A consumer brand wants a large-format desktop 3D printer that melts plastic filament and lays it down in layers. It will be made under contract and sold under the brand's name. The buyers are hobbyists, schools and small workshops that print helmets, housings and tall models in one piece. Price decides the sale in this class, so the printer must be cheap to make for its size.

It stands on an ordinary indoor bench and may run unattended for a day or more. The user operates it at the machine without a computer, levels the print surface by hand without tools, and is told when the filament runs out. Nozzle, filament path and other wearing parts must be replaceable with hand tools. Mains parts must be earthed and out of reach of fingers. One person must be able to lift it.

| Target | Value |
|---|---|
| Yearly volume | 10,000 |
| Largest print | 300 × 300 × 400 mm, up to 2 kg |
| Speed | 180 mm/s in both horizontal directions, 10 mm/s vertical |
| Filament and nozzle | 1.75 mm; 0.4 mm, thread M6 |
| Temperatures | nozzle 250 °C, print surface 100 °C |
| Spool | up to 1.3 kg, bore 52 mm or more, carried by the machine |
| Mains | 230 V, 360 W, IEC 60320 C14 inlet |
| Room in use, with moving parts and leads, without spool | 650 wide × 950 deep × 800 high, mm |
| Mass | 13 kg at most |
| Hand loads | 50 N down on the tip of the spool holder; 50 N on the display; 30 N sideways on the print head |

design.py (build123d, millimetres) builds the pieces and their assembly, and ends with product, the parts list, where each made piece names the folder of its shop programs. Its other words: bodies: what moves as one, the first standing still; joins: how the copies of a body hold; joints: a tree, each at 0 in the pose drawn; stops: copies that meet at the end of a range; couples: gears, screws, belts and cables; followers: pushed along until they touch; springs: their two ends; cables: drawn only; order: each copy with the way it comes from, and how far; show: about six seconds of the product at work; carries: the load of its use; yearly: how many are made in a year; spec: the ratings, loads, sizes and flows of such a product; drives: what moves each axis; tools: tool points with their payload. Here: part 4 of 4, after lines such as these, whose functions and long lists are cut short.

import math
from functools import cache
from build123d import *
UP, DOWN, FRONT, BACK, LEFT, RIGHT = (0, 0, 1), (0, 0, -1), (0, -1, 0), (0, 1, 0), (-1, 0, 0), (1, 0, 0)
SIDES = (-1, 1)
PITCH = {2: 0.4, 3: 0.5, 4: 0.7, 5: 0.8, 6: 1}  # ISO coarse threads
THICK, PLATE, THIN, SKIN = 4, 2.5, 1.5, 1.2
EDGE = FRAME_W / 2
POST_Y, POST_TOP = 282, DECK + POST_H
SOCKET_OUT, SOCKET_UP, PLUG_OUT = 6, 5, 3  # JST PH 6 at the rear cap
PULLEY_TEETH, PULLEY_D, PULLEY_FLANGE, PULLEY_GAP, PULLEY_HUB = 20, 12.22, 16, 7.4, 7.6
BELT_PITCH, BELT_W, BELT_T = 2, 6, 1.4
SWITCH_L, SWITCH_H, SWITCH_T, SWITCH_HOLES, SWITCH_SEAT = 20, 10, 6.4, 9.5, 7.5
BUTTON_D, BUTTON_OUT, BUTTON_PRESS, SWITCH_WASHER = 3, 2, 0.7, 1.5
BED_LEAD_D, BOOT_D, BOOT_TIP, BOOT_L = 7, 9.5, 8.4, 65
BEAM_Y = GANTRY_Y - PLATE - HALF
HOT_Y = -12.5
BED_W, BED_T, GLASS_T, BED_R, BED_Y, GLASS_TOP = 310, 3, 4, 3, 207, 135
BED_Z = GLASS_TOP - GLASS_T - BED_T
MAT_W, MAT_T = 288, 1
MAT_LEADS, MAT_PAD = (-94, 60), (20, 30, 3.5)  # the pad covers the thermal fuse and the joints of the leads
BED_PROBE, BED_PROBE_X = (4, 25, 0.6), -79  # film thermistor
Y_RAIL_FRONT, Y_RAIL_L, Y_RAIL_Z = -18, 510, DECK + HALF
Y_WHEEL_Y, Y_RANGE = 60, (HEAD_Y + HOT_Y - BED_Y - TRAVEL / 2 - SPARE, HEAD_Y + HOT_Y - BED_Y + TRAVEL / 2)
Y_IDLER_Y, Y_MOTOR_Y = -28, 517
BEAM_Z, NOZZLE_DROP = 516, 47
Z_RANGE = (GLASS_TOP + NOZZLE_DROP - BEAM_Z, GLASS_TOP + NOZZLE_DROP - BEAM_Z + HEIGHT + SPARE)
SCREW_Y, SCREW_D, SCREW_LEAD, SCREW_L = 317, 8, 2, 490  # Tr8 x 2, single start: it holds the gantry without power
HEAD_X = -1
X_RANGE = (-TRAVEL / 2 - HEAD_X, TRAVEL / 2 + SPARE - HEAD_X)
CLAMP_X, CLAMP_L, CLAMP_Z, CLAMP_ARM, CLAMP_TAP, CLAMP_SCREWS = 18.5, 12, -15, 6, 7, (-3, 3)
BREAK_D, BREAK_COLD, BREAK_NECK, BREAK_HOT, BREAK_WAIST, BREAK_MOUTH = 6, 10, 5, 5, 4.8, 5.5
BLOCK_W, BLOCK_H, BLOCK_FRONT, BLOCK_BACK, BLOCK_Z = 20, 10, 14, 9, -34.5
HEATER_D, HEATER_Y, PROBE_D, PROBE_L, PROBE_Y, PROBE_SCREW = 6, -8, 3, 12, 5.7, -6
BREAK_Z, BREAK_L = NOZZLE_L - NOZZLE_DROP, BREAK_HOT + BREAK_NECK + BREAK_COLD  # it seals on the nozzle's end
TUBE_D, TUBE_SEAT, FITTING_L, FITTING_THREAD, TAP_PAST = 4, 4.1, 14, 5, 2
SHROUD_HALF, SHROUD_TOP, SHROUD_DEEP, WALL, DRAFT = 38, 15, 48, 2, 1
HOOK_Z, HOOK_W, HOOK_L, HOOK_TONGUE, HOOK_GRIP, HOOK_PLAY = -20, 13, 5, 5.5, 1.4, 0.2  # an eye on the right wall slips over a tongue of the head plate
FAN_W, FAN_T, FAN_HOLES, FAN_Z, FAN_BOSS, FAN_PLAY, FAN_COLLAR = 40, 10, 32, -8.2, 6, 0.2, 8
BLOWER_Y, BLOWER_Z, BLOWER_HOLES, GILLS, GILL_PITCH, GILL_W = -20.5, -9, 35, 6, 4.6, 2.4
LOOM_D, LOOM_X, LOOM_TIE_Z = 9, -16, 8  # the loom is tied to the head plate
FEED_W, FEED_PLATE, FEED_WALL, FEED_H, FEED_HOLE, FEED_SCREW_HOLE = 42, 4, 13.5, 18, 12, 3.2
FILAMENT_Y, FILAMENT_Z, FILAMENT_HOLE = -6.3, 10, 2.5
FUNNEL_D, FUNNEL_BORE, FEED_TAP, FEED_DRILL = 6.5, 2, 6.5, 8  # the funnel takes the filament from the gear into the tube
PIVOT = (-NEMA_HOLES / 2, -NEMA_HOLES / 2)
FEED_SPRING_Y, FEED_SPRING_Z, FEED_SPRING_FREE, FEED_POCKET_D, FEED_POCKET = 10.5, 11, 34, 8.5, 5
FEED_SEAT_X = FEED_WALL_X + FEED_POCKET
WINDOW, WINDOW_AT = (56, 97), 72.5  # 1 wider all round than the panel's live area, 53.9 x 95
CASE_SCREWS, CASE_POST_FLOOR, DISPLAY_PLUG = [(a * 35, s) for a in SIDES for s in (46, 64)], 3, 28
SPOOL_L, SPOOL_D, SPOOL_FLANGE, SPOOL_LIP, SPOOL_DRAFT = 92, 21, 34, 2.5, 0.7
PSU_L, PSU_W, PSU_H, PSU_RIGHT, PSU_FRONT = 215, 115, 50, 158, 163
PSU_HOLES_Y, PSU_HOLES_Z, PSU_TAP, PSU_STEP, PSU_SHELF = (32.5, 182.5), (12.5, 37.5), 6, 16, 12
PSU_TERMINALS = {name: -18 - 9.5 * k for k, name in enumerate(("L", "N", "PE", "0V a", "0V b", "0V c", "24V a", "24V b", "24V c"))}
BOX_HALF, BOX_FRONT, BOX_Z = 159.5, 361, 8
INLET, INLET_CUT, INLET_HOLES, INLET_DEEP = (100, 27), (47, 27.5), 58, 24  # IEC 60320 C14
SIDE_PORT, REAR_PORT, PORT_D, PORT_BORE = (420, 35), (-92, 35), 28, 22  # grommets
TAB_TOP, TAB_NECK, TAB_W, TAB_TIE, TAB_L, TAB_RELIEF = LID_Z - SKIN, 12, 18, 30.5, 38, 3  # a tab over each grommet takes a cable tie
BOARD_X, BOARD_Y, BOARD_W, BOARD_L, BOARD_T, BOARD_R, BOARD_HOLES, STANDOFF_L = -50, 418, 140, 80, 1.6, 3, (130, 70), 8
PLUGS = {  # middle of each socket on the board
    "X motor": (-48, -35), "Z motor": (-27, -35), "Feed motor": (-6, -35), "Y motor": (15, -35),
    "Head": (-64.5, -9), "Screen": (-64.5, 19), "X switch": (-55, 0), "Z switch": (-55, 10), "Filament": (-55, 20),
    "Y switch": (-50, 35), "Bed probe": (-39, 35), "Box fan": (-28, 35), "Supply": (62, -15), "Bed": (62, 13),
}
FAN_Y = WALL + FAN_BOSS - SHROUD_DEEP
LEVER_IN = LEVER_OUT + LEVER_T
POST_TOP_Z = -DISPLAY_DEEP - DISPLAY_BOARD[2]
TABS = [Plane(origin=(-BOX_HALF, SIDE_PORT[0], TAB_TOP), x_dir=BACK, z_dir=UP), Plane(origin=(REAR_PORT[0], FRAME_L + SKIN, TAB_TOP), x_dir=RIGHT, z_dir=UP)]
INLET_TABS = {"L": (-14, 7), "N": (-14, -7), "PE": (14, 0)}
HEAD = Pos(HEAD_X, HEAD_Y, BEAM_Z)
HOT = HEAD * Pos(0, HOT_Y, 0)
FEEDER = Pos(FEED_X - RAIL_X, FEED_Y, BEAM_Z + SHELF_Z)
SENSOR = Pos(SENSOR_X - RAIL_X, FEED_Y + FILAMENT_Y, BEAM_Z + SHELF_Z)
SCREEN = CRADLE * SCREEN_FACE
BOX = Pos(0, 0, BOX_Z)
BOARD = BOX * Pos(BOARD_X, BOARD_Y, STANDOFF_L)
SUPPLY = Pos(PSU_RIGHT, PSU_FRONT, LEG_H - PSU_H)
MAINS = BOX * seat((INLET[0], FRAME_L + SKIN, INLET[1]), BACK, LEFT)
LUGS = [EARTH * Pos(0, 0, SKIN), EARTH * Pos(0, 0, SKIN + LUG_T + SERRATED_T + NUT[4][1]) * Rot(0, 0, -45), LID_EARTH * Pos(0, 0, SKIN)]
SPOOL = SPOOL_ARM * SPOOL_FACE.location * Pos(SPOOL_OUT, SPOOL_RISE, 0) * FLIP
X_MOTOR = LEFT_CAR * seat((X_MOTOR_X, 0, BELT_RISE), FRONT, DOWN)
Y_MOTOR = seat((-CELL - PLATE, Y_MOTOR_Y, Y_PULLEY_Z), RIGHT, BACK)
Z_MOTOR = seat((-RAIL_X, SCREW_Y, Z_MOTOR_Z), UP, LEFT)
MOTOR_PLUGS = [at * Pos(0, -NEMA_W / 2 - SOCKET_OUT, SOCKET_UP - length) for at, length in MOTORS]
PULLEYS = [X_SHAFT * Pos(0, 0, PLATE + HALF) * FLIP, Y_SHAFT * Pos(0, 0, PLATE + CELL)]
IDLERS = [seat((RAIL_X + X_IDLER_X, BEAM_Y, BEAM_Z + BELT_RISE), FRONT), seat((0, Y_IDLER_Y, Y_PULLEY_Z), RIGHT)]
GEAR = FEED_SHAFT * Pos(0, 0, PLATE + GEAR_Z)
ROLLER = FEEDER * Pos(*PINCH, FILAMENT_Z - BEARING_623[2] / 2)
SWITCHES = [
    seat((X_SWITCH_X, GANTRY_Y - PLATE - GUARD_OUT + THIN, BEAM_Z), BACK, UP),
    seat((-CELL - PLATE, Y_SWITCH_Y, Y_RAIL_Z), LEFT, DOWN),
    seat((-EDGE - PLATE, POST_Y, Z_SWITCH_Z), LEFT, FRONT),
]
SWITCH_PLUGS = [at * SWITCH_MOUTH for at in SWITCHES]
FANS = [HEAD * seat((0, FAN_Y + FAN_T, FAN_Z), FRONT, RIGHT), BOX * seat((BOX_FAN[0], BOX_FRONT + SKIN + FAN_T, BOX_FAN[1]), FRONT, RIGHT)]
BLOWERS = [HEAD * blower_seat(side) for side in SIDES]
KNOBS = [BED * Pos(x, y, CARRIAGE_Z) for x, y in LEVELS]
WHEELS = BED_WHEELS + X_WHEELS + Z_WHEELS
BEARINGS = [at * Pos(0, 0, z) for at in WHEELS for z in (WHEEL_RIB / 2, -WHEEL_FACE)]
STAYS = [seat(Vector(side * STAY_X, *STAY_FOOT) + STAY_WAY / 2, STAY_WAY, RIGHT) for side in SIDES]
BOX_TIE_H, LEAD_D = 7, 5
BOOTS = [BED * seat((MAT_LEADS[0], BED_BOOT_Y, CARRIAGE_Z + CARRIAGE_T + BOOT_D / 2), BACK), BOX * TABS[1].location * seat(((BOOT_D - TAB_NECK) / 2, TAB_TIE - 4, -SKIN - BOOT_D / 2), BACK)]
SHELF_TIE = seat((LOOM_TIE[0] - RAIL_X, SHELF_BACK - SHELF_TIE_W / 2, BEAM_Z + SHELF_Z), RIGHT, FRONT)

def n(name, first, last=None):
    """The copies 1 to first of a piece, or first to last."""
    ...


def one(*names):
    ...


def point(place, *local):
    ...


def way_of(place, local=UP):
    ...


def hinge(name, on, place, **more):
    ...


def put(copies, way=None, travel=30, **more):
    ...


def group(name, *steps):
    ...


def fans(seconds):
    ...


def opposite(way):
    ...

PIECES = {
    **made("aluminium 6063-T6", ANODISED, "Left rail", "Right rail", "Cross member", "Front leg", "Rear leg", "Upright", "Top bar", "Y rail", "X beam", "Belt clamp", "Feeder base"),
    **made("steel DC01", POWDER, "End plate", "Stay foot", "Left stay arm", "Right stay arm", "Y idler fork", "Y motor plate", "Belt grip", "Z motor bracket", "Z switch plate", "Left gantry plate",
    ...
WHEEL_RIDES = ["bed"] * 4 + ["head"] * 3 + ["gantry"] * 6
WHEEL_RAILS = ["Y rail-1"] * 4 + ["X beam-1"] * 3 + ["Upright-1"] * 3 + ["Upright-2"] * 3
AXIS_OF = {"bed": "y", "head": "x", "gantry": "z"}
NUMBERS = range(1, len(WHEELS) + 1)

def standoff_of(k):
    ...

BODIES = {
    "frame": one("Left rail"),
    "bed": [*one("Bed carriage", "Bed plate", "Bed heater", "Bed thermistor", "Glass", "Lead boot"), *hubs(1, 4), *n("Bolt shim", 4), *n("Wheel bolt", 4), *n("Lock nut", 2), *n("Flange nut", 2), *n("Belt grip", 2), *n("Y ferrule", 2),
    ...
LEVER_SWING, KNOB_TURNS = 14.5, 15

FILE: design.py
JOINTS = [
    {"name": "y", "type": "slide", "on": "frame", "moves": "bed", "at": [0, BED_Y, Y_RAIL_Z], "axis": BACK, "range": Y_RANGE},
    {"name": "z", "type": "slide", "on": "frame", "moves": "gantry", "at": [0, POST_Y, BEAM_Z], "axis": UP, "range": Z_RANGE},
    {"name": "x", "type": "slide", "on": "gantry", "moves": "head", "at": [HEAD_X, BEAM_Y, BEAM_Z], "axis": RIGHT, "range": X_RANGE},
    hinge("feed", "gantry", GEAR),
    hinge("x rotor", "gantry", X_MOTOR),
    hinge("y rotor", "frame", Y_MOTOR),
    hinge("z rotor", "frame", Z_MOTOR),
    hinge("x idler", "gantry", IDLERS[0]),
    hinge("y idler", "frame", IDLERS[1]),
    hinge("lever", "gantry", FEEDER * Pos(*PIVOT, FILAMENT_Z), range=[-LEVER_SWING, 0]),
    hinge("roller", "lever", ROLLER),
    *[hinge(f"wheel {k}", WHEEL_RIDES[k - 1], WHEELS[k - 1]) for k in NUMBERS],
    *[{**hinge(f"knob {k}", "bed", at), "type": "screw", "pitch": PITCH[4], "range": [-360 * KNOB_TURNS, 0], "comes_out": True} for k, at in enumerate(KNOBS, 1)],
    *[{"name": f"{axis} button", "type": "slide", "on": on, "moves": f"{axis} button", "at": point(at, 0, 0, SWITCH_T / 2), "axis": way_of(at, BACK), "range": [-BUTTON_PRESS, 0]}
      for axis, on, at in zip("xyz", ("gantry", "frame", "frame"), SWITCHES)],
    hinge("head fan", "head", FANS[0]),
    hinge("box fan", "frame", FANS[1]),
    hinge("left blower", "head", BLOWERS[0]),
    hinge("right blower", "head", BLOWERS[1]),
]

PULLEY_TURN = 360 / (PULLEY_TEETH * BELT_PITCH)  # degrees a millimetre
COUPLES = [
    {"follows": "x rotor", "drive": "x", "ratio": PULLEY_TURN, "between": ["Pulley-1", "Belt clamp-1"], "belt": "X belt-1"},
    {"follows": "y rotor", "drive": "y", "ratio": -PULLEY_TURN, "between": ["Pulley-2", "Belt grip-1"], "belt": "Y belt-1"},
    {"follows": "z rotor", "drive": "z", "ratio": -360 / SCREW_LEAD, "between": ["Lead screw-1", "Lead nut-1"], "unit": True},
    {"follows": "x idler", "drive": "x rotor", "between": ["Idler-1", "Pulley-1"], "belt": "X belt-1"},
    {"follows": "y idler", "drive": "y rotor", "between": ["Idler-2", "Pulley-2"], "belt": "Y belt-1"},
    {"follows": "roller", "drive": "feed", "between": ["Roller outer-1", "Drive gear-1"], "friction": True},  # in use the filament lies between the two, pinched with 43 N
    *[{"follows": f"wheel {k}", "drive": AXIS_OF[WHEEL_RIDES[k - 1]], "between": [f"V-wheel-{k}", WHEEL_RAILS[k - 1]], "friction": True} for k in NUMBERS],
]

CLINCHED = {  # self-clinching nuts, studs and standoffs; the sheet flows into their serrations
    "Head plate-1": n("Sink standoff", 2),
    "Left gantry plate-1": n("Beam pin", 2),
    "Right gantry plate-1": n("Beam bush", 2),
    "Bed plate-1": n("Bed stud", 4),
    "Belt grip-1": n("Grip stud", 2),
    "Belt grip-2": n("Grip stud", 3, 4),
    "Box tray-1": [*n("Board standoff", 4), *n("Clinch nut", 5), "Earth stud-1"],
    "Box cover-1": ["Earth stud-2"],
    **{plate: [bush] for plate, bush in zip(("Stay foot-1", "Left stay arm-1", "Stay foot-2", "Right stay arm-1"), n("Eye bush", 4))},
}
# Set screws, and the screws in motors, roller, belt clamps and lead nut, go in with threadlocker; the set screws of the hot end go in dry
JOINS = [
    *[[f"Wheel bearing outer-{k}", f"V-wheel-{(k + 1) // 2}", "press"] for k in range(1, len(BEARINGS) + 1)],
    *[[f"Levelling knob-{k}", f"Knob nut-{k}", "overmould"] for k in range(1, 5)],
    *[[copy, plate, "press"] for plate, copies in CLINCHED.items() for copy in copies],
    *[[plug, motor, "press"] for plug, motor in zip(n("Motor plug", 4), one("X motor", "Y motor", "Z motor", "Feed motor"))],  # keyed, with a friction latch
    *[[plug, switch, "press"] for plug, switch in zip(n("Switch plug", 3), n("End switch", 3))],
    *[[cap, profile, "press"] for cap, profile in zip((*n("Top bar cap", 2), *n("Rail cap", 2)), one("Top bar", "Top bar", "Left rail", "Right rail"))],
    *[[tie, plate, "tie"] for tie, plate in zip((*one("Side tie", "Rear tie", "Shelf tie"), *n("Bed tie", 2)), one("Box tray", "Box tray", "Feeder bracket", "Bed carriage", "Bed carriage"))],  # the head's is captive in its holes
    *[[tie, boot, "tie"] for tie, boot in zip((*n("Bed tie", 2), "Rear tie-1"), ("Lead boot-1", "Lead boot-1", "Lead boot-2"))],
    *[[copy, "Bed plate-1", "clamp"] for copy in n("Glass clip", 4)],
    *[[copy, "Glass-1", "clamp"] for copy in n("Glass clip", 4)],
    ["Bed heater-1", "Bed plate-1", "glue"],
    ["Bed thermistor-1", "Bed heater-1", "glue"],
]


def wheel_group(k):
    out = way_of(WHEELS[k - 1])
    rings = lambda m: [f"Wheel bearing outer-{m}", f"Wheel bearing inner-{m}"]
    return group(f"wheel {k}", put(f"V-wheel-{k}"), put(rings(2 * k), opposite(out), 15), put(f"Wheel shim-{k}", out, 15), put(rings(2 * k - 1), out, 15))


def wheels_on(numbers, way):
    """Spacers and wheels go on from the side of the plate that faces way."""
    return [put([standoff_of(k) for k in numbers], way, 45), *(put(f"@wheel {k}", way, 45) for k in numbers)]


SLOPE_IN = way_of(SCREEN, DOWN)
STAY_UP = way_of(STAYS[0])
CLAMP_WAYS = [[[side * (EDGE + 0.5 + CLAMP_L / 2 - CLAMP_X) - HEAD_X, 0, 0], [0, -30, 0]] for side in SIDES]  # out at the beam's ends, and off the belt
ORDER = [
    *[wheel_group(k) for k in NUMBERS],
    group("left rail", put("Left rail-1"), put(n("Slot nut", 2), FRONT, 45), put(n("Slot nut", 16, 17), BACK, 60)),
    group("right rail", put("Right rail-1"), put(n("Slot nut", 3, 4), FRONT, 45), put(n("Slot nut", 5, 6), BACK, 280)),
    group("rear cross member", put("Cross member-2"), put(n("Slot nut", 22, 23), LEFT, 130)),
    *[group(f"grip {k}", put(f"Belt grip-{k}"), put(n("Grip stud", 2 * k - 1, 2 * k), DOWN), put(n("Grip shim", 2 * k - 1, 2 * k), UP)) for k in (1, 2)],
    group("carriage", put("Bed carriage-1"), put("@grip 1", DOWN), put("@grip 2", DOWN), put(n("Grip nut", 4), UP),
          *wheels_on(range(1, 5), DOWN), put(n("Bolt shim", 4), DOWN), put(n("Wheel bolt", 4), DOWN, 40), put(n("Lock nut", 2), UP), put(n("Flange nut", 2), UP)),
    group("y motor", put("Y motor plate-1"), put(one("Y motor", "Y motor shaft"), LEFT), put(n("Motor screw", 5, 8), RIGHT), put("Pulley-2", RIGHT), put("Pulley screw-2", way_of(PULLEYS[1], RIGHT)),
          put(["End switch-2", "End switch button-2"], LEFT), put(n("Switch washer", 3, 4), LEFT), put(n("Switch screw", 3, 4), LEFT)),
    group("y fork", put("Y idler fork-1"), put(["Idler-2", "Idler race-2"], UP), put(n("Y idler spacer", 2), UP), put("Y idler bolt-1", RIGHT, 60), put("Lock nut-9", LEFT)),
    group("heated bed", put("Bed plate-1"), put(n("Bed stud", 4), UP, 40), put("Bed heater-1", DOWN, 40), put("Bed thermistor-1", DOWN)),
    *[group(f"knob {k}", put(f"Knob nut-{k}"), put(f"Levelling knob-{k}", UP)) for k in range(1, 5)],  # the knob is injected round its nut
    group("y axis", put("Y rail-1"), put(n("Slot nut", 18, 21), FRONT, 400), put("@carriage", FRONT, 400), put(n("Slot nut", 7, 8), FRONT), put(n("Slot nut", 9, 10), BACK, 40),
          put("@y fork", FRONT, 50), put("Slot screw-7", LEFT), put("Slot screw-8", RIGHT), put("@y motor", LEFT, 50), put(n("Slot screw", 9, 10), LEFT),
          put(["Y belt-1", *n("Y ferrule", 2)], in_place="threaded"),  # through the rail and round both pulleys; its ends are hooked into the grips from the right, through the carriage's window
          put("Lead boot-1", UP), put(n("Bed tie", 2), in_place="tied"), put(n("Bed stop", 4), UP), put(n("Bed spring", 4), UP), put("@heated bed", UP, 40), *[put(f"@knob {k}", DOWN) for k in range(1, 5)]),
    group("supply", put("Power supply-1"), put(n("Supply hanger", 2), RIGHT), put(n("Supply screw", 4), RIGHT)),
    group("box cover", put("Box cover-1"), put("Earth stud-2", UP), put("Earth lug-3", DOWN), put("Earthing washer-3", DOWN), put("Earth nut-3", DOWN)),
    group("box", put("Box tray-1"), put([*n("Board standoff", 4), "Earth stud-1"], DOWN), put(n("Clinch nut", 5), FRONT),
          *[put(f"{name}-{k}", UP) for k in (1, 2) for name in ("Earth lug", "Earthing washer", "Earth nut")], put("Mains inlet-1", BACK, 40), put(n("Inlet screw", 2), BACK), put(n("Inlet nut", 2), FRONT, 15),
          put("Main board-1", path=[[0, -8, 0], [0, 0, 60]]), put(n("Board screw", 4), UP, 60), put(["Fan-2", "Fan rotor-2"], UP, 60), put(n("Box fan screw", 2), BACK),
          put("Grommet-1", LEFT), put("Grommet-2", BACK), put("Lead boot-2", BACK), put(one("Side tie", "Rear tie"), in_place="tied")),
    # Supply and box are screwed together, wired and tested on the bench, with all terminals open from above; they are hung and taken down as one
    group("electrics", put("@box"), put("@supply", UP, 70), put(n("Cheek screw", 2), LEFT)),
    group("z motor", put("Z motor bracket-1"), put(one("Z motor", "Z motor shaft"), DOWN), put(n("Motor screw", 9, 12), UP), put("Motor plug-3", BACK)),
    group("z switch", put("Z switch plate-1"), put(["End switch-3", "End switch button-3"], LEFT), put(n("Switch washer", 5, 6), LEFT), put(n("Switch screw", 5, 6), LEFT), put("Switch plug-3", DOWN, 15)),
    group("left upright", put("Upright-1"), put(n("Slot nut", 11, 13), DOWN, 70), put("@z motor", BACK), put(n("Slot screw", 11, 12), BACK, 12), put("@z switch", LEFT), put("Slot screw-13", LEFT),
          put("Coupling-1", UP), put("Coupling screw-1", BACK)),
    group("hot end", put("Heater block-1"), put("Nozzle-1", DOWN), put("Heat break-1", UP), put(one("Heater cartridge", "Thermistor"), LEFT), put("Heater screw-1", FRONT), put("Thermistor screw-1", DOWN),
          put("Heat sink-1", UP), put("Break screw-1", FRONT), put("Tube fitting-2", UP), put("Block sock-1", DOWN)),
    group("shroud", put("Shroud-1"), put(one("Fan", "Fan rotor"), BACK, 50), put(n("Head fan screw", 2), BACK, 50),
          *[step for k, at in enumerate(BLOWERS, 1) for step in (put([f"Blower-{k}", f"Blower rotor-{k}"], BACK, 50), put(n("Blower screw", 2 * k - 1, 2 * k), way_of(at, DOWN)))]),
    group("head", put("Head plate-1"), put(n("Sink standoff", 2), BACK), put(n("Wheel bolt", 6, 7), FRONT, 40), *wheels_on(range(5, 8), BACK), put(n("Lock nut", 10, 11), BACK),
          put("Bolt shim-5", BACK), put("Wheel bolt-5", BACK, 40), put("Flange nut-4", FRONT), put("Head tie-1", in_place="tied")),
    group("guard", put("Pulley guard-1"), put(one("End switch", "End switch button"), RIGHT), put(n("Switch washer", 2), BACK), put(n("Switch screw", 2), BACK), put("Switch plug-1", LEFT, 15)),
    group("lever", put("Feeder lever-1"), put("Roller shim-1", DOWN), put(one("Roller outer", "Roller inner"), DOWN), put("Roller screw-1", DOWN), put("Spring peg-1", RIGHT)),
    group("feeder base", put("Feeder base-1"), put("Sleeve-2", LEFT), put("Lever stop screw-1", LEFT), put("Tube fitting-1", RIGHT)),
    group("feeder", put("Feeder bracket-1"), put(one("Feed motor", "Feed motor shaft"), DOWN), put("@feeder base", UP), put("Feeder sunk screw-1", UP), put(n("Feeder washer", 2, 3), UP), put(n("Feeder screw", 2, 3), UP, 35),
          put("Drive gear-1", UP), put("Gear screw-1", LEFT), put("Feeder spring-1", LEFT), put("@lever", LEFT), put("Sleeve-1", UP), put("Feeder washer-1", UP), put("Feeder screw-1", UP, 35),
          put("Lead nut-1", DOWN), put(n("Lead nut screw", 2), UP), put("Filament switch-1", UP), put(n("Filament switch screw", 2), UP), put("Motor plug-4", BACK), put("Shelf tie-1", in_place="tied")),
    group("left carriage", put("Left gantry plate-1"), put(n("Beam pin", 2), BACK), put("Long wheel bolt-3", FRONT, 50)),
    group("right carriage", put("Right gantry plate-1"), put(n("Beam bush", 2), BACK), put(n("Wheel bolt", 8, 10), FRONT, 40), *wheels_on(range(11, 14), BACK), put(n("Lock nut", 5, 7), BACK)),
    group("x idler", put("X idler plate-1"), put("X idler bolt-1", FRONT), put("X idler spacer-1", BACK), put(one("Idler", "Idler race"), BACK), put("Lock nut-8", BACK)),
    group("gantry", put("X beam-1"), put(n("Slot nut", 14, 15), LEFT, 45), put("@head", RIGHT, 260), put("@left carriage", BACK), put(n("Slot screw", 14, 15), BACK),
          put(n("Long wheel bolt", 2), FRONT, 50), *wheels_on(range(8, 11), BACK), put(n("Wheel spacer", 9, 11), BACK), put("@feeder", BACK, 40), put("Lock nut-3", path=[[0, 6.3, 0], [-30, 0, 0]]), put("Lock nut-4", BACK, 15), put("Flange nut-3", path=[[0, 6.3, 0], [0, 0, -40]]),
          put(one("X motor", "X motor shaft"), BACK, 80), put(n("Motor screw", 4), FRONT), put("Pulley-1", FRONT), put("Pulley screw-1", way_of(PULLEYS[0], RIGHT)), put("Motor plug-1", LEFT),
          put(["X belt-1", *n("X ferrule", 2)], in_place="threaded"), *[put(f"Belt clamp-{k}", path=way) for k, way in enumerate(CLAMP_WAYS, 1)], put(n("Clamp screw", 4), FRONT),
          put("@right carriage", BACK), put("@x idler", FRONT), put(n("Beam screw", 2), FRONT), put("@guard", FRONT, 40), put(n("Guard screw", 2), FRONT),
          put(n("Sink spacer", 2), FRONT), put("@hot end", FRONT, 40), put(n("Heat sink screw", 2), FRONT), put("@shroud", path=[[HOOK_GRIP + 0.1, 0, 0], [0, -60, 0]]), put(n("Shroud screw", 2), FRONT)),
    group("screen", put("Screen bezel-1"), put("Touch display-1", SLOPE_IN), put("Screen back-1", SLOPE_IN), put(n("Case screw", 4), SLOPE_IN)),
    group("screen unit", put("Screen cradle-1"), put("@screen", way_of(SCREEN, BACK), 120), put(n("Cradle screw", 4), SLOPE_IN, 15)),
    group("spool holder", put("Spool arm-1"), put("Spool tube-1", way_of(SPOOL)), put("Spool screw-1", way_of(SPOOL, DOWN))),
    *[group(f"stay lug {k}", put(plate), put(f"Eye bush-{k}", LEFT if k < 3 else RIGHT)) for k, plate in enumerate(("Stay foot-1", "Left stay arm-1", "Stay foot-2", "Right stay arm-1"), 1)],
    *[group(f"stay {k}", put(f"Stay-{k}"), put(f"Stay nut-{2 * k - 1}", opposite(STAY_UP)), put(f"Eye bolt-{2 * k - 1}", opposite(STAY_UP)), put(f"Stay nut-{2 * k}", STAY_UP), put(f"Eye bolt-{2 * k}", STAY_UP)) for k in (1, 2)],

    put("@left rail"), put("Cross member-1", RIGHT), put("@rear cross member", RIGHT), put(n("Cross screw", 4), LEFT, 60), put("@right rail", RIGHT), put(n("Cross screw", 5, 8), RIGHT, 60),
    put("@y axis", UP, 60), put(n("Y rail screw", 4), DOWN, 35), put("@left upright", UP, 60), put("Upright-2", UP), put(n("Upright screw", 4), DOWN, 35),
    put("@electrics", DOWN, 70), put(n("Slot screw", 5, 6), DOWN, 15), put(n("Box lip screw", 2), DOWN, 15),
    put(n("Front leg", 2), DOWN), put(n("Rear leg", 2), DOWN, 70), put(n("Leg screw", 8), UP, 35), put(n("Box ear screw", 4), FRONT, 35), put(n("Box ear nut", 4), BACK),
    put("Glass-1", UP), put(n("Glass clip", 2), FRONT), put(n("Glass clip", 3, 4), BACK),
    put("@gantry", UP, 200), put("Lead screw-1", UP, 450), put("Coupling screw-2", BACK),
    put("Top bar-1", UP), put("@stay lug 2", UP), put("@stay lug 4", UP), put(n("Top screw", 4), UP, 45),
    put("@stay lug 1", LEFT), put(n("Slot screw", 2), LEFT), put("@stay lug 3", RIGHT), put(n("Slot screw", 3, 4), RIGHT),
    *[step for k, inward in ((1, RIGHT), (2, LEFT)) for step in (put(f"@stay {k}", inward), put(n("Eye washer", 2 * k - 1, 2 * k), inward), put(n("Eye screw", 2 * k - 1, 2 * k), inward))],
    put("@screen unit", path=[[0, -2, 0], [-60, 0, 0]]), put(n("Cradle bolt", 2), FRONT), put("End plate-1", FRONT), put(n("End screw", 2), FRONT), put("@spool holder", LEFT), put(n("Spool arm washer", 2), LEFT), put(n("Spool arm screw", 2), LEFT),
    put("@box cover", path=[[0, 18, 0], [0, 0, 13], [0, 25, 0], [0, 0, -13], [0, 70, 0]]), put(n("Cover screw", 3), BACK),  # its earth stud is lifted over the rear wall
    put("Motor plug-2", DOWN, 15), put("Switch plug-2", BACK, 15),  # until they are plugged in, these two leads hang below the cover's way
    put("Top bar cap-1", LEFT), put("Top bar cap-2", RIGHT), put(n("Rail cap", 2), BACK),
]


def run(body, d, *corners):
    """A cable's way on one body, straight from corner to corner, with bends of over three diameters."""
    corners = [Vector(corner) for corner in corners]
    ways = [(b - a).normalized() for a, b in zip(corners, corners[1:])]
    points = [(corners[0], ways[0])]
    for corner, before, after in zip(corners[1:], ways, ways[1:]):
        cut = 3.3 * d * math.tan(math.radians(before.get_angle(after)) / 2)
        points += [(corner - before * cut, before), (corner + after * cut, after)]
    return [[body, [round(v, 2) for v in at], [round(v, 4) for v in way]] for at, way in (*points, (corners[-1], ways[-1]))]


def cable(d, finish, *runs):
    return {"d": d, "finish": finish, "through": [p for body, *corners in runs for p in run(body, d, *corners)]}


def span(d, finish, *runs):
    """A free span, smooth through its points; the first two and the last two lie on its straight ends."""
    bodies, points = zip(*((body, Vector(at)) for body, *some in runs for at in some))
    first, *legs, last = [(b - a).normalized() for a, b in zip(points, points[1:])]
    ways = [first, first, *((a + b).normalized() for a, b in zip(legs, legs[1:])), last, last]
    return {"d": d, "finish": finish, "through": [[body, [round(v, 2) for v in at], [round(v, 4) for v in way]] for body, at, way in zip(bodies, points, ways)]}


def pair(d, finish, apart, *runs, pins=(2.5, 0, 0)):
    """Two cores side by side; they part for the two pins of a socket on the board."""
    cores = []
    for side in SIDES:
        ways = [[body, *(Vector(corner) + Vector(apart) * side / 2 for corner in corners)] for body, *corners in runs]
        if runs[0][0] == "frame":
            ways[0][1] = Vector(runs[0][1]) + Vector(pins) * side / 2
        cores.append(cable(d, finish, *ways))
    return cores


def switch_lead(k, length):
    """Straight into the plug of end switch k."""
    return point(SWITCH_PLUGS[k], 0, -PLUG_OUT - length, 0), point(SWITCH_PLUGS[k], 0, -PLUG_OUT, 0)


def socket(name, z, dx=0, dy=0):
    """Up from a socket of the main board to the height z."""
    x, y, top = point(BOARD, PLUGS[name][0] + dx, PLUGS[name][1] + dy, BOARD_T + SOCKET_H)
    return (x, y, top), (x, y, z)


def out_of_box(name, k, aside, below, beyond, knees=(-20, 5, TAB_TIE - 7)):
    """From a socket through grommet k and its tie, aside of the tab's middle and below it, and so far beyond the wall."""
    way = [point(BOX * TABS[k].location, aside, out, -SKIN - below - drop) for out, drop in zip((*knees, beyond), (PORT_DROP, PORT_DROP, 0, 0))]
    near = k == 1 and PLUGS[name][1] > BOARD_L / 4  # its socket is just inside the rear grommet
    return *socket(name, way[0][2]), *way[near:]


def out_left(name, aside, below, x):
    return out_of_box(name, 0, aside, below, -x - BOX_HALF)


def to_gantry(name, aside, below, x, y):
    """It droops beside the frame, which is its slack for the top of the Z travel, and rises behind the upright."""
    return *out_left(name, aside, below, x), (x, y + 30, 10), (x, y, 10), (x, y, 140)


def plug_lead(k, length):
    """Straight into the plug of motor k."""
    return point(MOTOR_PLUGS[k], 0, -PLUG_OUT - length, 0), point(MOTOR_PLUGS[k], 0, -PLUG_OUT, 0)


def on_head(*corners):
    return [point(HEAD, *corner) for corner in corners]


def terminal(name, d, length):
    """Straight into a screw terminal of the supply."""
    return [point(SUPPLY, PSU_TERMINALS[name], PSU_L - 8 + y, PSU_SHELF + 8 + d / 2) for y in (length, 0)]


def inlet_tab(name, length):
    return [point(MAINS, *INLET_TABS[name], -INLET_DEEP - z) for z in (0, length)]


def earth_lug(k, length):
    return [point(LUGS[k], 14 + x, 0, 2) for x in (length, 0)]


def supply_clamp(dy, length):
    return [point(BOARD, PLUGS["Supply"][0] + 4 + x, PLUGS["Supply"][1] + dy, BOARD_T + 4) for x in (length, 0)]


def into_boot(name, aside, below):
    """From a socket through the rear grommet into the sleeve of the bed's lead."""
    return "frame", *out_of_box(name, 1, (BOOT_D - TAB_NECK) / 2 + aside, BOOT_D / 2 + below, TAB_TIE - 4, (-20, 3, TAB_TIE - 10))


def to_mat(aside, rise, x, z):
    """Out of the sleeve of the bed's lead, up to the mat."""
    start = Vector(point(BOOTS[0])) + (aside, 0, rise)
    return "bed", start, start - (0, 6, 0), (x, MAT_Y + 7, z), (x, MAT_Y, z)


WIRE, MOTOR_LEAD, SOCKET_H, PORT_DROP, LOOP_Y = "black rubber", 3, 7, 8, 645
LOOM_END, LOOM_ROOT = (LOOM_X, -LOOM_D / 2, 5), Vector(point(SHELF_TIE, 0, PLATE + LEAD_D / 2, 10))
MAT_Y, MAT_Z = BED_Y + MAT_LEADS[1], BED_Z - MAT_T
LOOP_TOP, LOOP_FOOT = (point(at) for at in BOOTS)
FEED_OUT, HEAD_IN = point(FEEDER, FEED_W / 2 - FEED_DRILL, FILAMENT_Y, FILAMENT_Z), point(HOT, 0, 0, BREAK_Z)

# Rails. 230 V, 1.9 A: inlet (fuse and switch in the live core) to the supply; earth to the stud in the tray, and from there to the supply's case and the lid.
# Tray, lid and the supply's case shut the mains in; the frame carries 24 V only.
# 24 V, 15 A: supply to the board's terminal J1. Fuses: F1, 15 A, for the bed alone; F2, 5 A, for the rest; behind F2, F3 (2.5 A) for the hot end and F4 (0.5 A) for the four fans.
# 5 V, 1 A: the board's step-down converter, for controller, screen and sensors.
# X, Y and feed motor (0.82 A rms, 1.15 A peak a phase) and Z motor (0.27 A rms, 0.38 A peak): a TMC2208 each, by four-core leads to J2 to J5; they have no brakes and no encoders.
# Bed heater (220 W, 9.2 A): MOSFET Q1, by two fine-stranded silicone cores of 1.5 mm2 from J6; its thermistor goes to J12. The four cores share one sleeve, with a boot at each end.
# Head loom, J7: heater (40 W, 1.7 A; Q2), its thermistor, the heat sink's fan (always on) and the two blowers (Q3).
# X, Y and Z end switch and filament switch: inputs J8 to J11. Box fan: J13, a JST PH that takes no switch's plug. Screen: serial port and 5 V, J14.
# The rocker on the inlet is the stop: it cuts all drives and heaters.
# Tube and sleeved loom are long enough for the right end of the beam, 320 between the fittings and 340 between the ties; with the head in the middle, their slack arches forward over it
CABLES = [
    span(TUBE_D, "#2f6df0 plastic", ("gantry", FEED_OUT, (-106, *FEED_OUT[1:]), (-52, 329, 583)),
         ("head", *on_head((27, 13, 89), (45, -17, 92), (43, -36, 81), (29, -42, 64), (3, -16, 36), (0, HOT_Y, 21)), HEAD_IN)),  # Bowden tube
    cable(LEAD_D, WIRE, ("frame", *to_gantry("Head", -3.3, 2.5, -214, 360)), ("gantry", (-214, 372, 480), (-214, 372, 535), LOOM_ROOT - (50, 0, 0), LOOM_ROOT)),  # head loom
    span(LOOM_D, WIRE, ("gantry", LOOM_ROOT, LOOM_ROOT + (2, 0, 0), (-62, 354, 584)),
         ("head", *on_head((-14, 50, 90), (17, 5, 101), (19, -19, 89), (9, -29, 66), (-14, -7, 24), (*LOOM_END[:2], 10), LOOM_END))),  # its sleeved span to the head
    *pair(1.6, "red silicone", (0, 1.6, 0), ("head", *on_head(LOOM_END, (*LOOM_END[:2], -4), (LOOM_X, HOT_Y + HEATER_Y, -24), (LOOM_X, HOT_Y + HEATER_Y, BLOCK_Z), (-BLOCK_W / 2, HOT_Y + HEATER_Y, BLOCK_Z)))),
    *pair(1, "white silicone", (0, 1, 0), ("head", *on_head(LOOM_END, (*LOOM_END[:2], -4), (LOOM_X, HOT_Y + PROBE_Y, -24), (LOOM_X, HOT_Y + PROBE_Y, BLOCK_Z), (-BLOCK_W / 2, HOT_Y + PROBE_Y, BLOCK_Z)))),
    *pair(1, WIRE, (1, 0, 0), ("head", *on_head(LOOM_END, (*LOOM_END[:2], -2), (LOOM_X, -24, -20), (LOOM_X, FAN_Y + FAN_T, -20)))),
    *[core for side in SIDES for core in pair(1, WIRE, (0, 1, 0), ("head", *on_head(LOOM_END, (*LOOM_END[:2], BLOWER_Z), (side * 18 - 3, -3.5, BLOWER_Z - 0.5), (side * (SHROUD_HALF - WALL - FAN_T), -3.5, BLOWER_Z - 0.5))))],
    cable(MOTOR_LEAD, WIRE, ("frame", *to_gantry("X motor", 0.8, 1.5, -220, 354)),
          ("gantry", (-220, 345, 400), (-220, 335, 430), (-280, 305, 464), (-310, 297, 495), *plug_lead(0, 42))),
    cable(MOTOR_LEAD, WIRE, ("frame", *to_gantry("Feed motor", 3.9, 1.5, -209, 354)), ("gantry", (-208, 362, 480), (-208, 362, 521), (-185, 380, 521), *plug_lead(3, 17))),
    *pair(1, WIRE, (0, 0.7, 0.7), ("frame", *to_gantry("X switch", -4, 5.9, -224, 358)),
          ("gantry", (-224, 340, 470), (-224, 340, 490), (-253, 300, 490), (-253, 262, 509), *switch_lead(0, 22))),
    *pair(1, WIRE, (1, 0, 0), ("frame", *to_gantry("Filament", -2, 6, -222, 364)), ("gantry", (-222, 358, 480), point(SENSOR, 0, 31.3, 7), point(SENSOR, 0, 12, 7))),
    cable(MOTOR_LEAD, WIRE, ("frame", *out_left("Z motor", 0.9, 4.7, -209), (-209, 390, 56), (-209, 378, 92), *plug_lead(2, 20))),
    *pair(1, WIRE, (0.7, 0, 0.7), ("frame", *out_left("Z switch", -0.6, 3.3, -203), (-203, 385, 57), (-205, 370, 100), *switch_lead(2, 12))),
    cable(3, WIRE, ("frame", *out_left("Screen", 3.9, 4.7, -208), (-208, 395, 52), (-192, 350, 61), (-192, 90, 61), point(SCREEN, 0, DISPLAY_PLUG, -52), point(SCREEN, 0, DISPLAY_PLUG, POST_TOP_Z - 6))),
    cable(MOTOR_LEAD, WIRE, ("frame", *out_of_box("Y motor", 1, 4.5, 1.5, 56), (REAR_PORT[0] + 4.5, Y_MOTOR_Y, 36), *plug_lead(1, 36))),
    *pair(1, WIRE, (0.7, 0, 0.7), ("frame", *out_of_box("Y switch", 1, 4.6, 6.8, 44), (-75, 492, 78), (-45, 482, 102), *switch_lead(1, 13))),
    *pair(3, "red silicone", (3, 0, 0), into_boot("Bed", 0, -0.8), pins=(0, -5, 0)),
    *pair(1, "white silicone", (1, 0, 0), into_boot("Bed probe", 0, 2)),
    # The loop is long enough for the front of the Y travel
    cable(BED_LEAD_D, WIRE, ("frame", LOOP_FOOT, (LOOP_FOOT[0], LOOP_Y, LOOP_FOOT[2]), (LOOP_TOP[0], LOOP_Y, LOOP_TOP[2]), (LOOP_TOP[0], LOOP_Y - 30, LOOP_TOP[2])), ("bed", point(BOOTS[0], 0, 0, BOOT_L), LOOP_TOP)),
    *pair(3, "red silicone", (3, 0, 0), to_mat(0, -0.8, MAT_LEADS[0], MAT_Z - MAT_PAD[2] / 2)),
    *pair(1, "white silicone", (1, 0, 0), to_mat(0, 2, BED_PROBE_X, MAT_Z - BED_PROBE[2] - 0.5)),
    *pair(1, WIRE, (1, 0, 0), ("frame", *socket("Box fan", 38), *(point(FANS[1], FAN_W / 2 - 1, 8, -z) for z in (12, 0))), pins=(2, 0, 0)),
    cable(3, "red rubber", ("frame", *reversed(terminal("24V c", 3, 28)), *supply_clamp(-2.5, 18))),
    cable(3, WIRE, ("frame", *reversed(terminal("0V c", 3, 34)), *supply_clamp(2.5, 18))),
    cable(2.4, "brown rubber", ("frame", *inlet_tab("L", 14), *terminal("L", 2.4, 22))),
    cable(2.4, "blue rubber", ("frame", *inlet_tab("N", 14), *terminal("N", 2.4, 22))),
    cable(2.4, "green rubber", ("frame", *inlet_tab("PE", 16), *earth_lug(0, 14))),
    cable(2.4, "green rubber", ("frame", *reversed(earth_lug(1, 12)), (100, 412, 24), *terminal("PE", 2.4, 28))),
    cable(2.4, "green rubber", ("frame", *reversed(earth_lug(1, 16)), (150, 398, 14), (150, 420, 56), *earth_lug(2, 20))),  # long enough to take the lid off
]

product = {
    "name": "FDM 3D printer",
    "yearly": 10000,
    "pieces": PIECES,
    "bodies": BODIES,
    "joins": JOINS,
    "joints": JOINTS,
    "couples": COUPLES,
    "stops": [{"joint": "lever", "at": -LEVER_SWING, "between": ["Spring peg-1", "Lever stop screw-1"]}],
    "followers": [{"joint": f"{axis} button", "between": [f"End switch button-{k}", cam], "toward": 1} for k, (axis, cam) in enumerate(zip("xyz", ("Head plate-1", "V-wheel-2", "V-wheel-9")), 1)],
    "springs": [{"copy": "Feeder spring-1", "from": ["lever", point(FEEDER, LEVER_IN, FEED_SPRING_Y, FEED_SPRING_Z)], "to": ["gantry", point(FEEDER, FEED_SEAT_X, FEED_SPRING_Y, FEED_SPRING_Z)]}],
    "drives": [  # peak: the holding torque at the drivers' 0.82 A rms, for z at 0.27 A with five eighths of it lost in the lead screw; rated: four fifths of that
        {"joint": "x", "by": one("X motor", "X motor shaft"), "rated": 19, "peak": 24, "speed": 180},
        {"joint": "y", "by": one("Y motor", "Y motor shaft"), "rated": 27, "peak": 34, "speed": 180},
        {"joint": "z", "by": one("Z motor", "Z motor shaft"), "rated": 68, "peak": 85, "speed": 10},
        {"joint": "feed", "by": one("Feed motor", "Feed motor shaft"), "rated": 0.18, "peak": 0.22, "speed": 260},
        *[{"joint": joint, "by": [f"{unit}-{k}", f"{unit} rotor-{k}"], "rated": 0.001, "peak": 0.002, "speed": 36000}
          for joint, unit, k in (("head fan", "Fan", 1), ("box fan", "Fan", 2), ("left blower", "Blower", 1), ("right blower", "Blower", 2))],
    ],
    "tools": [{"on": "Nozzle-1", "at": point(HOT, 0, 0, -NOZZLE_DROP), "payload_kg": 0}, {"on": "Glass-1", "at": [0, BED_Y, GLASS_TOP], "payload_kg": 2}],
    "cables": CABLES,
    "order": ORDER,
    "show": [
        {"move": {"z": Z_RANGE[0] + 0.3, "x": -100, "y": 120, **fans(2)}, "seconds": 2},
        *[{"move": {**side, "feed": 360 * k, **fans(2 + k)}, "seconds": 1} for k, side in enumerate(({"x": 100}, {"y": -80}, {"x": -100}, {"y": 120}), 1)],
        {"move": {"z": 0, "x": 0, "y": 0, **fans(8)}, "seconds": 2},
    ],
    "carries": [{"on": ["Glass-1"], "newtons": 20}],
    "spec": {
        "grams": 11000,
        "volts": 230, "watts": 360, "hot": {"Heater cartridge-1": 250, "Bed heater-1": 100},
        "flows": [{"of": "molten PLA", "bar": 170, "in": point(HOT, 0, 0, BREAK_Z + BREAK_HOT), "out": point(HOT, 0, 0, 0.5 - NOZZLE_DROP), "bore": 0.4}],  # 41 N on the filament
        "loads": [
            {"on": "Spool tube-1", "newtons": 50, "way": DOWN, "at": point(SPOOL, 0, 0, SPOOL_L)},  # a hand that hangs a spool of 1.3 kg on it
            {"on": "Screen bezel-1", "newtons": 50, "way": SLOPE_IN, "at": point(SCREEN, 0, WINDOW_AT, 0)},
            {"on": "Shroud-1", "newtons": 30, "way": LEFT, "at": point(HEAD, SHROUD_HALF, -40, BLOWER_Z)},  # a hand that pushes the head against its motor
            {"on": "Nozzle-1", "newtons": 34, "way": BACK, "at": point(HOT, 0, 0, -NOZZLE_DROP)},  # the bed stalls with the print against it
        ],
    },
}
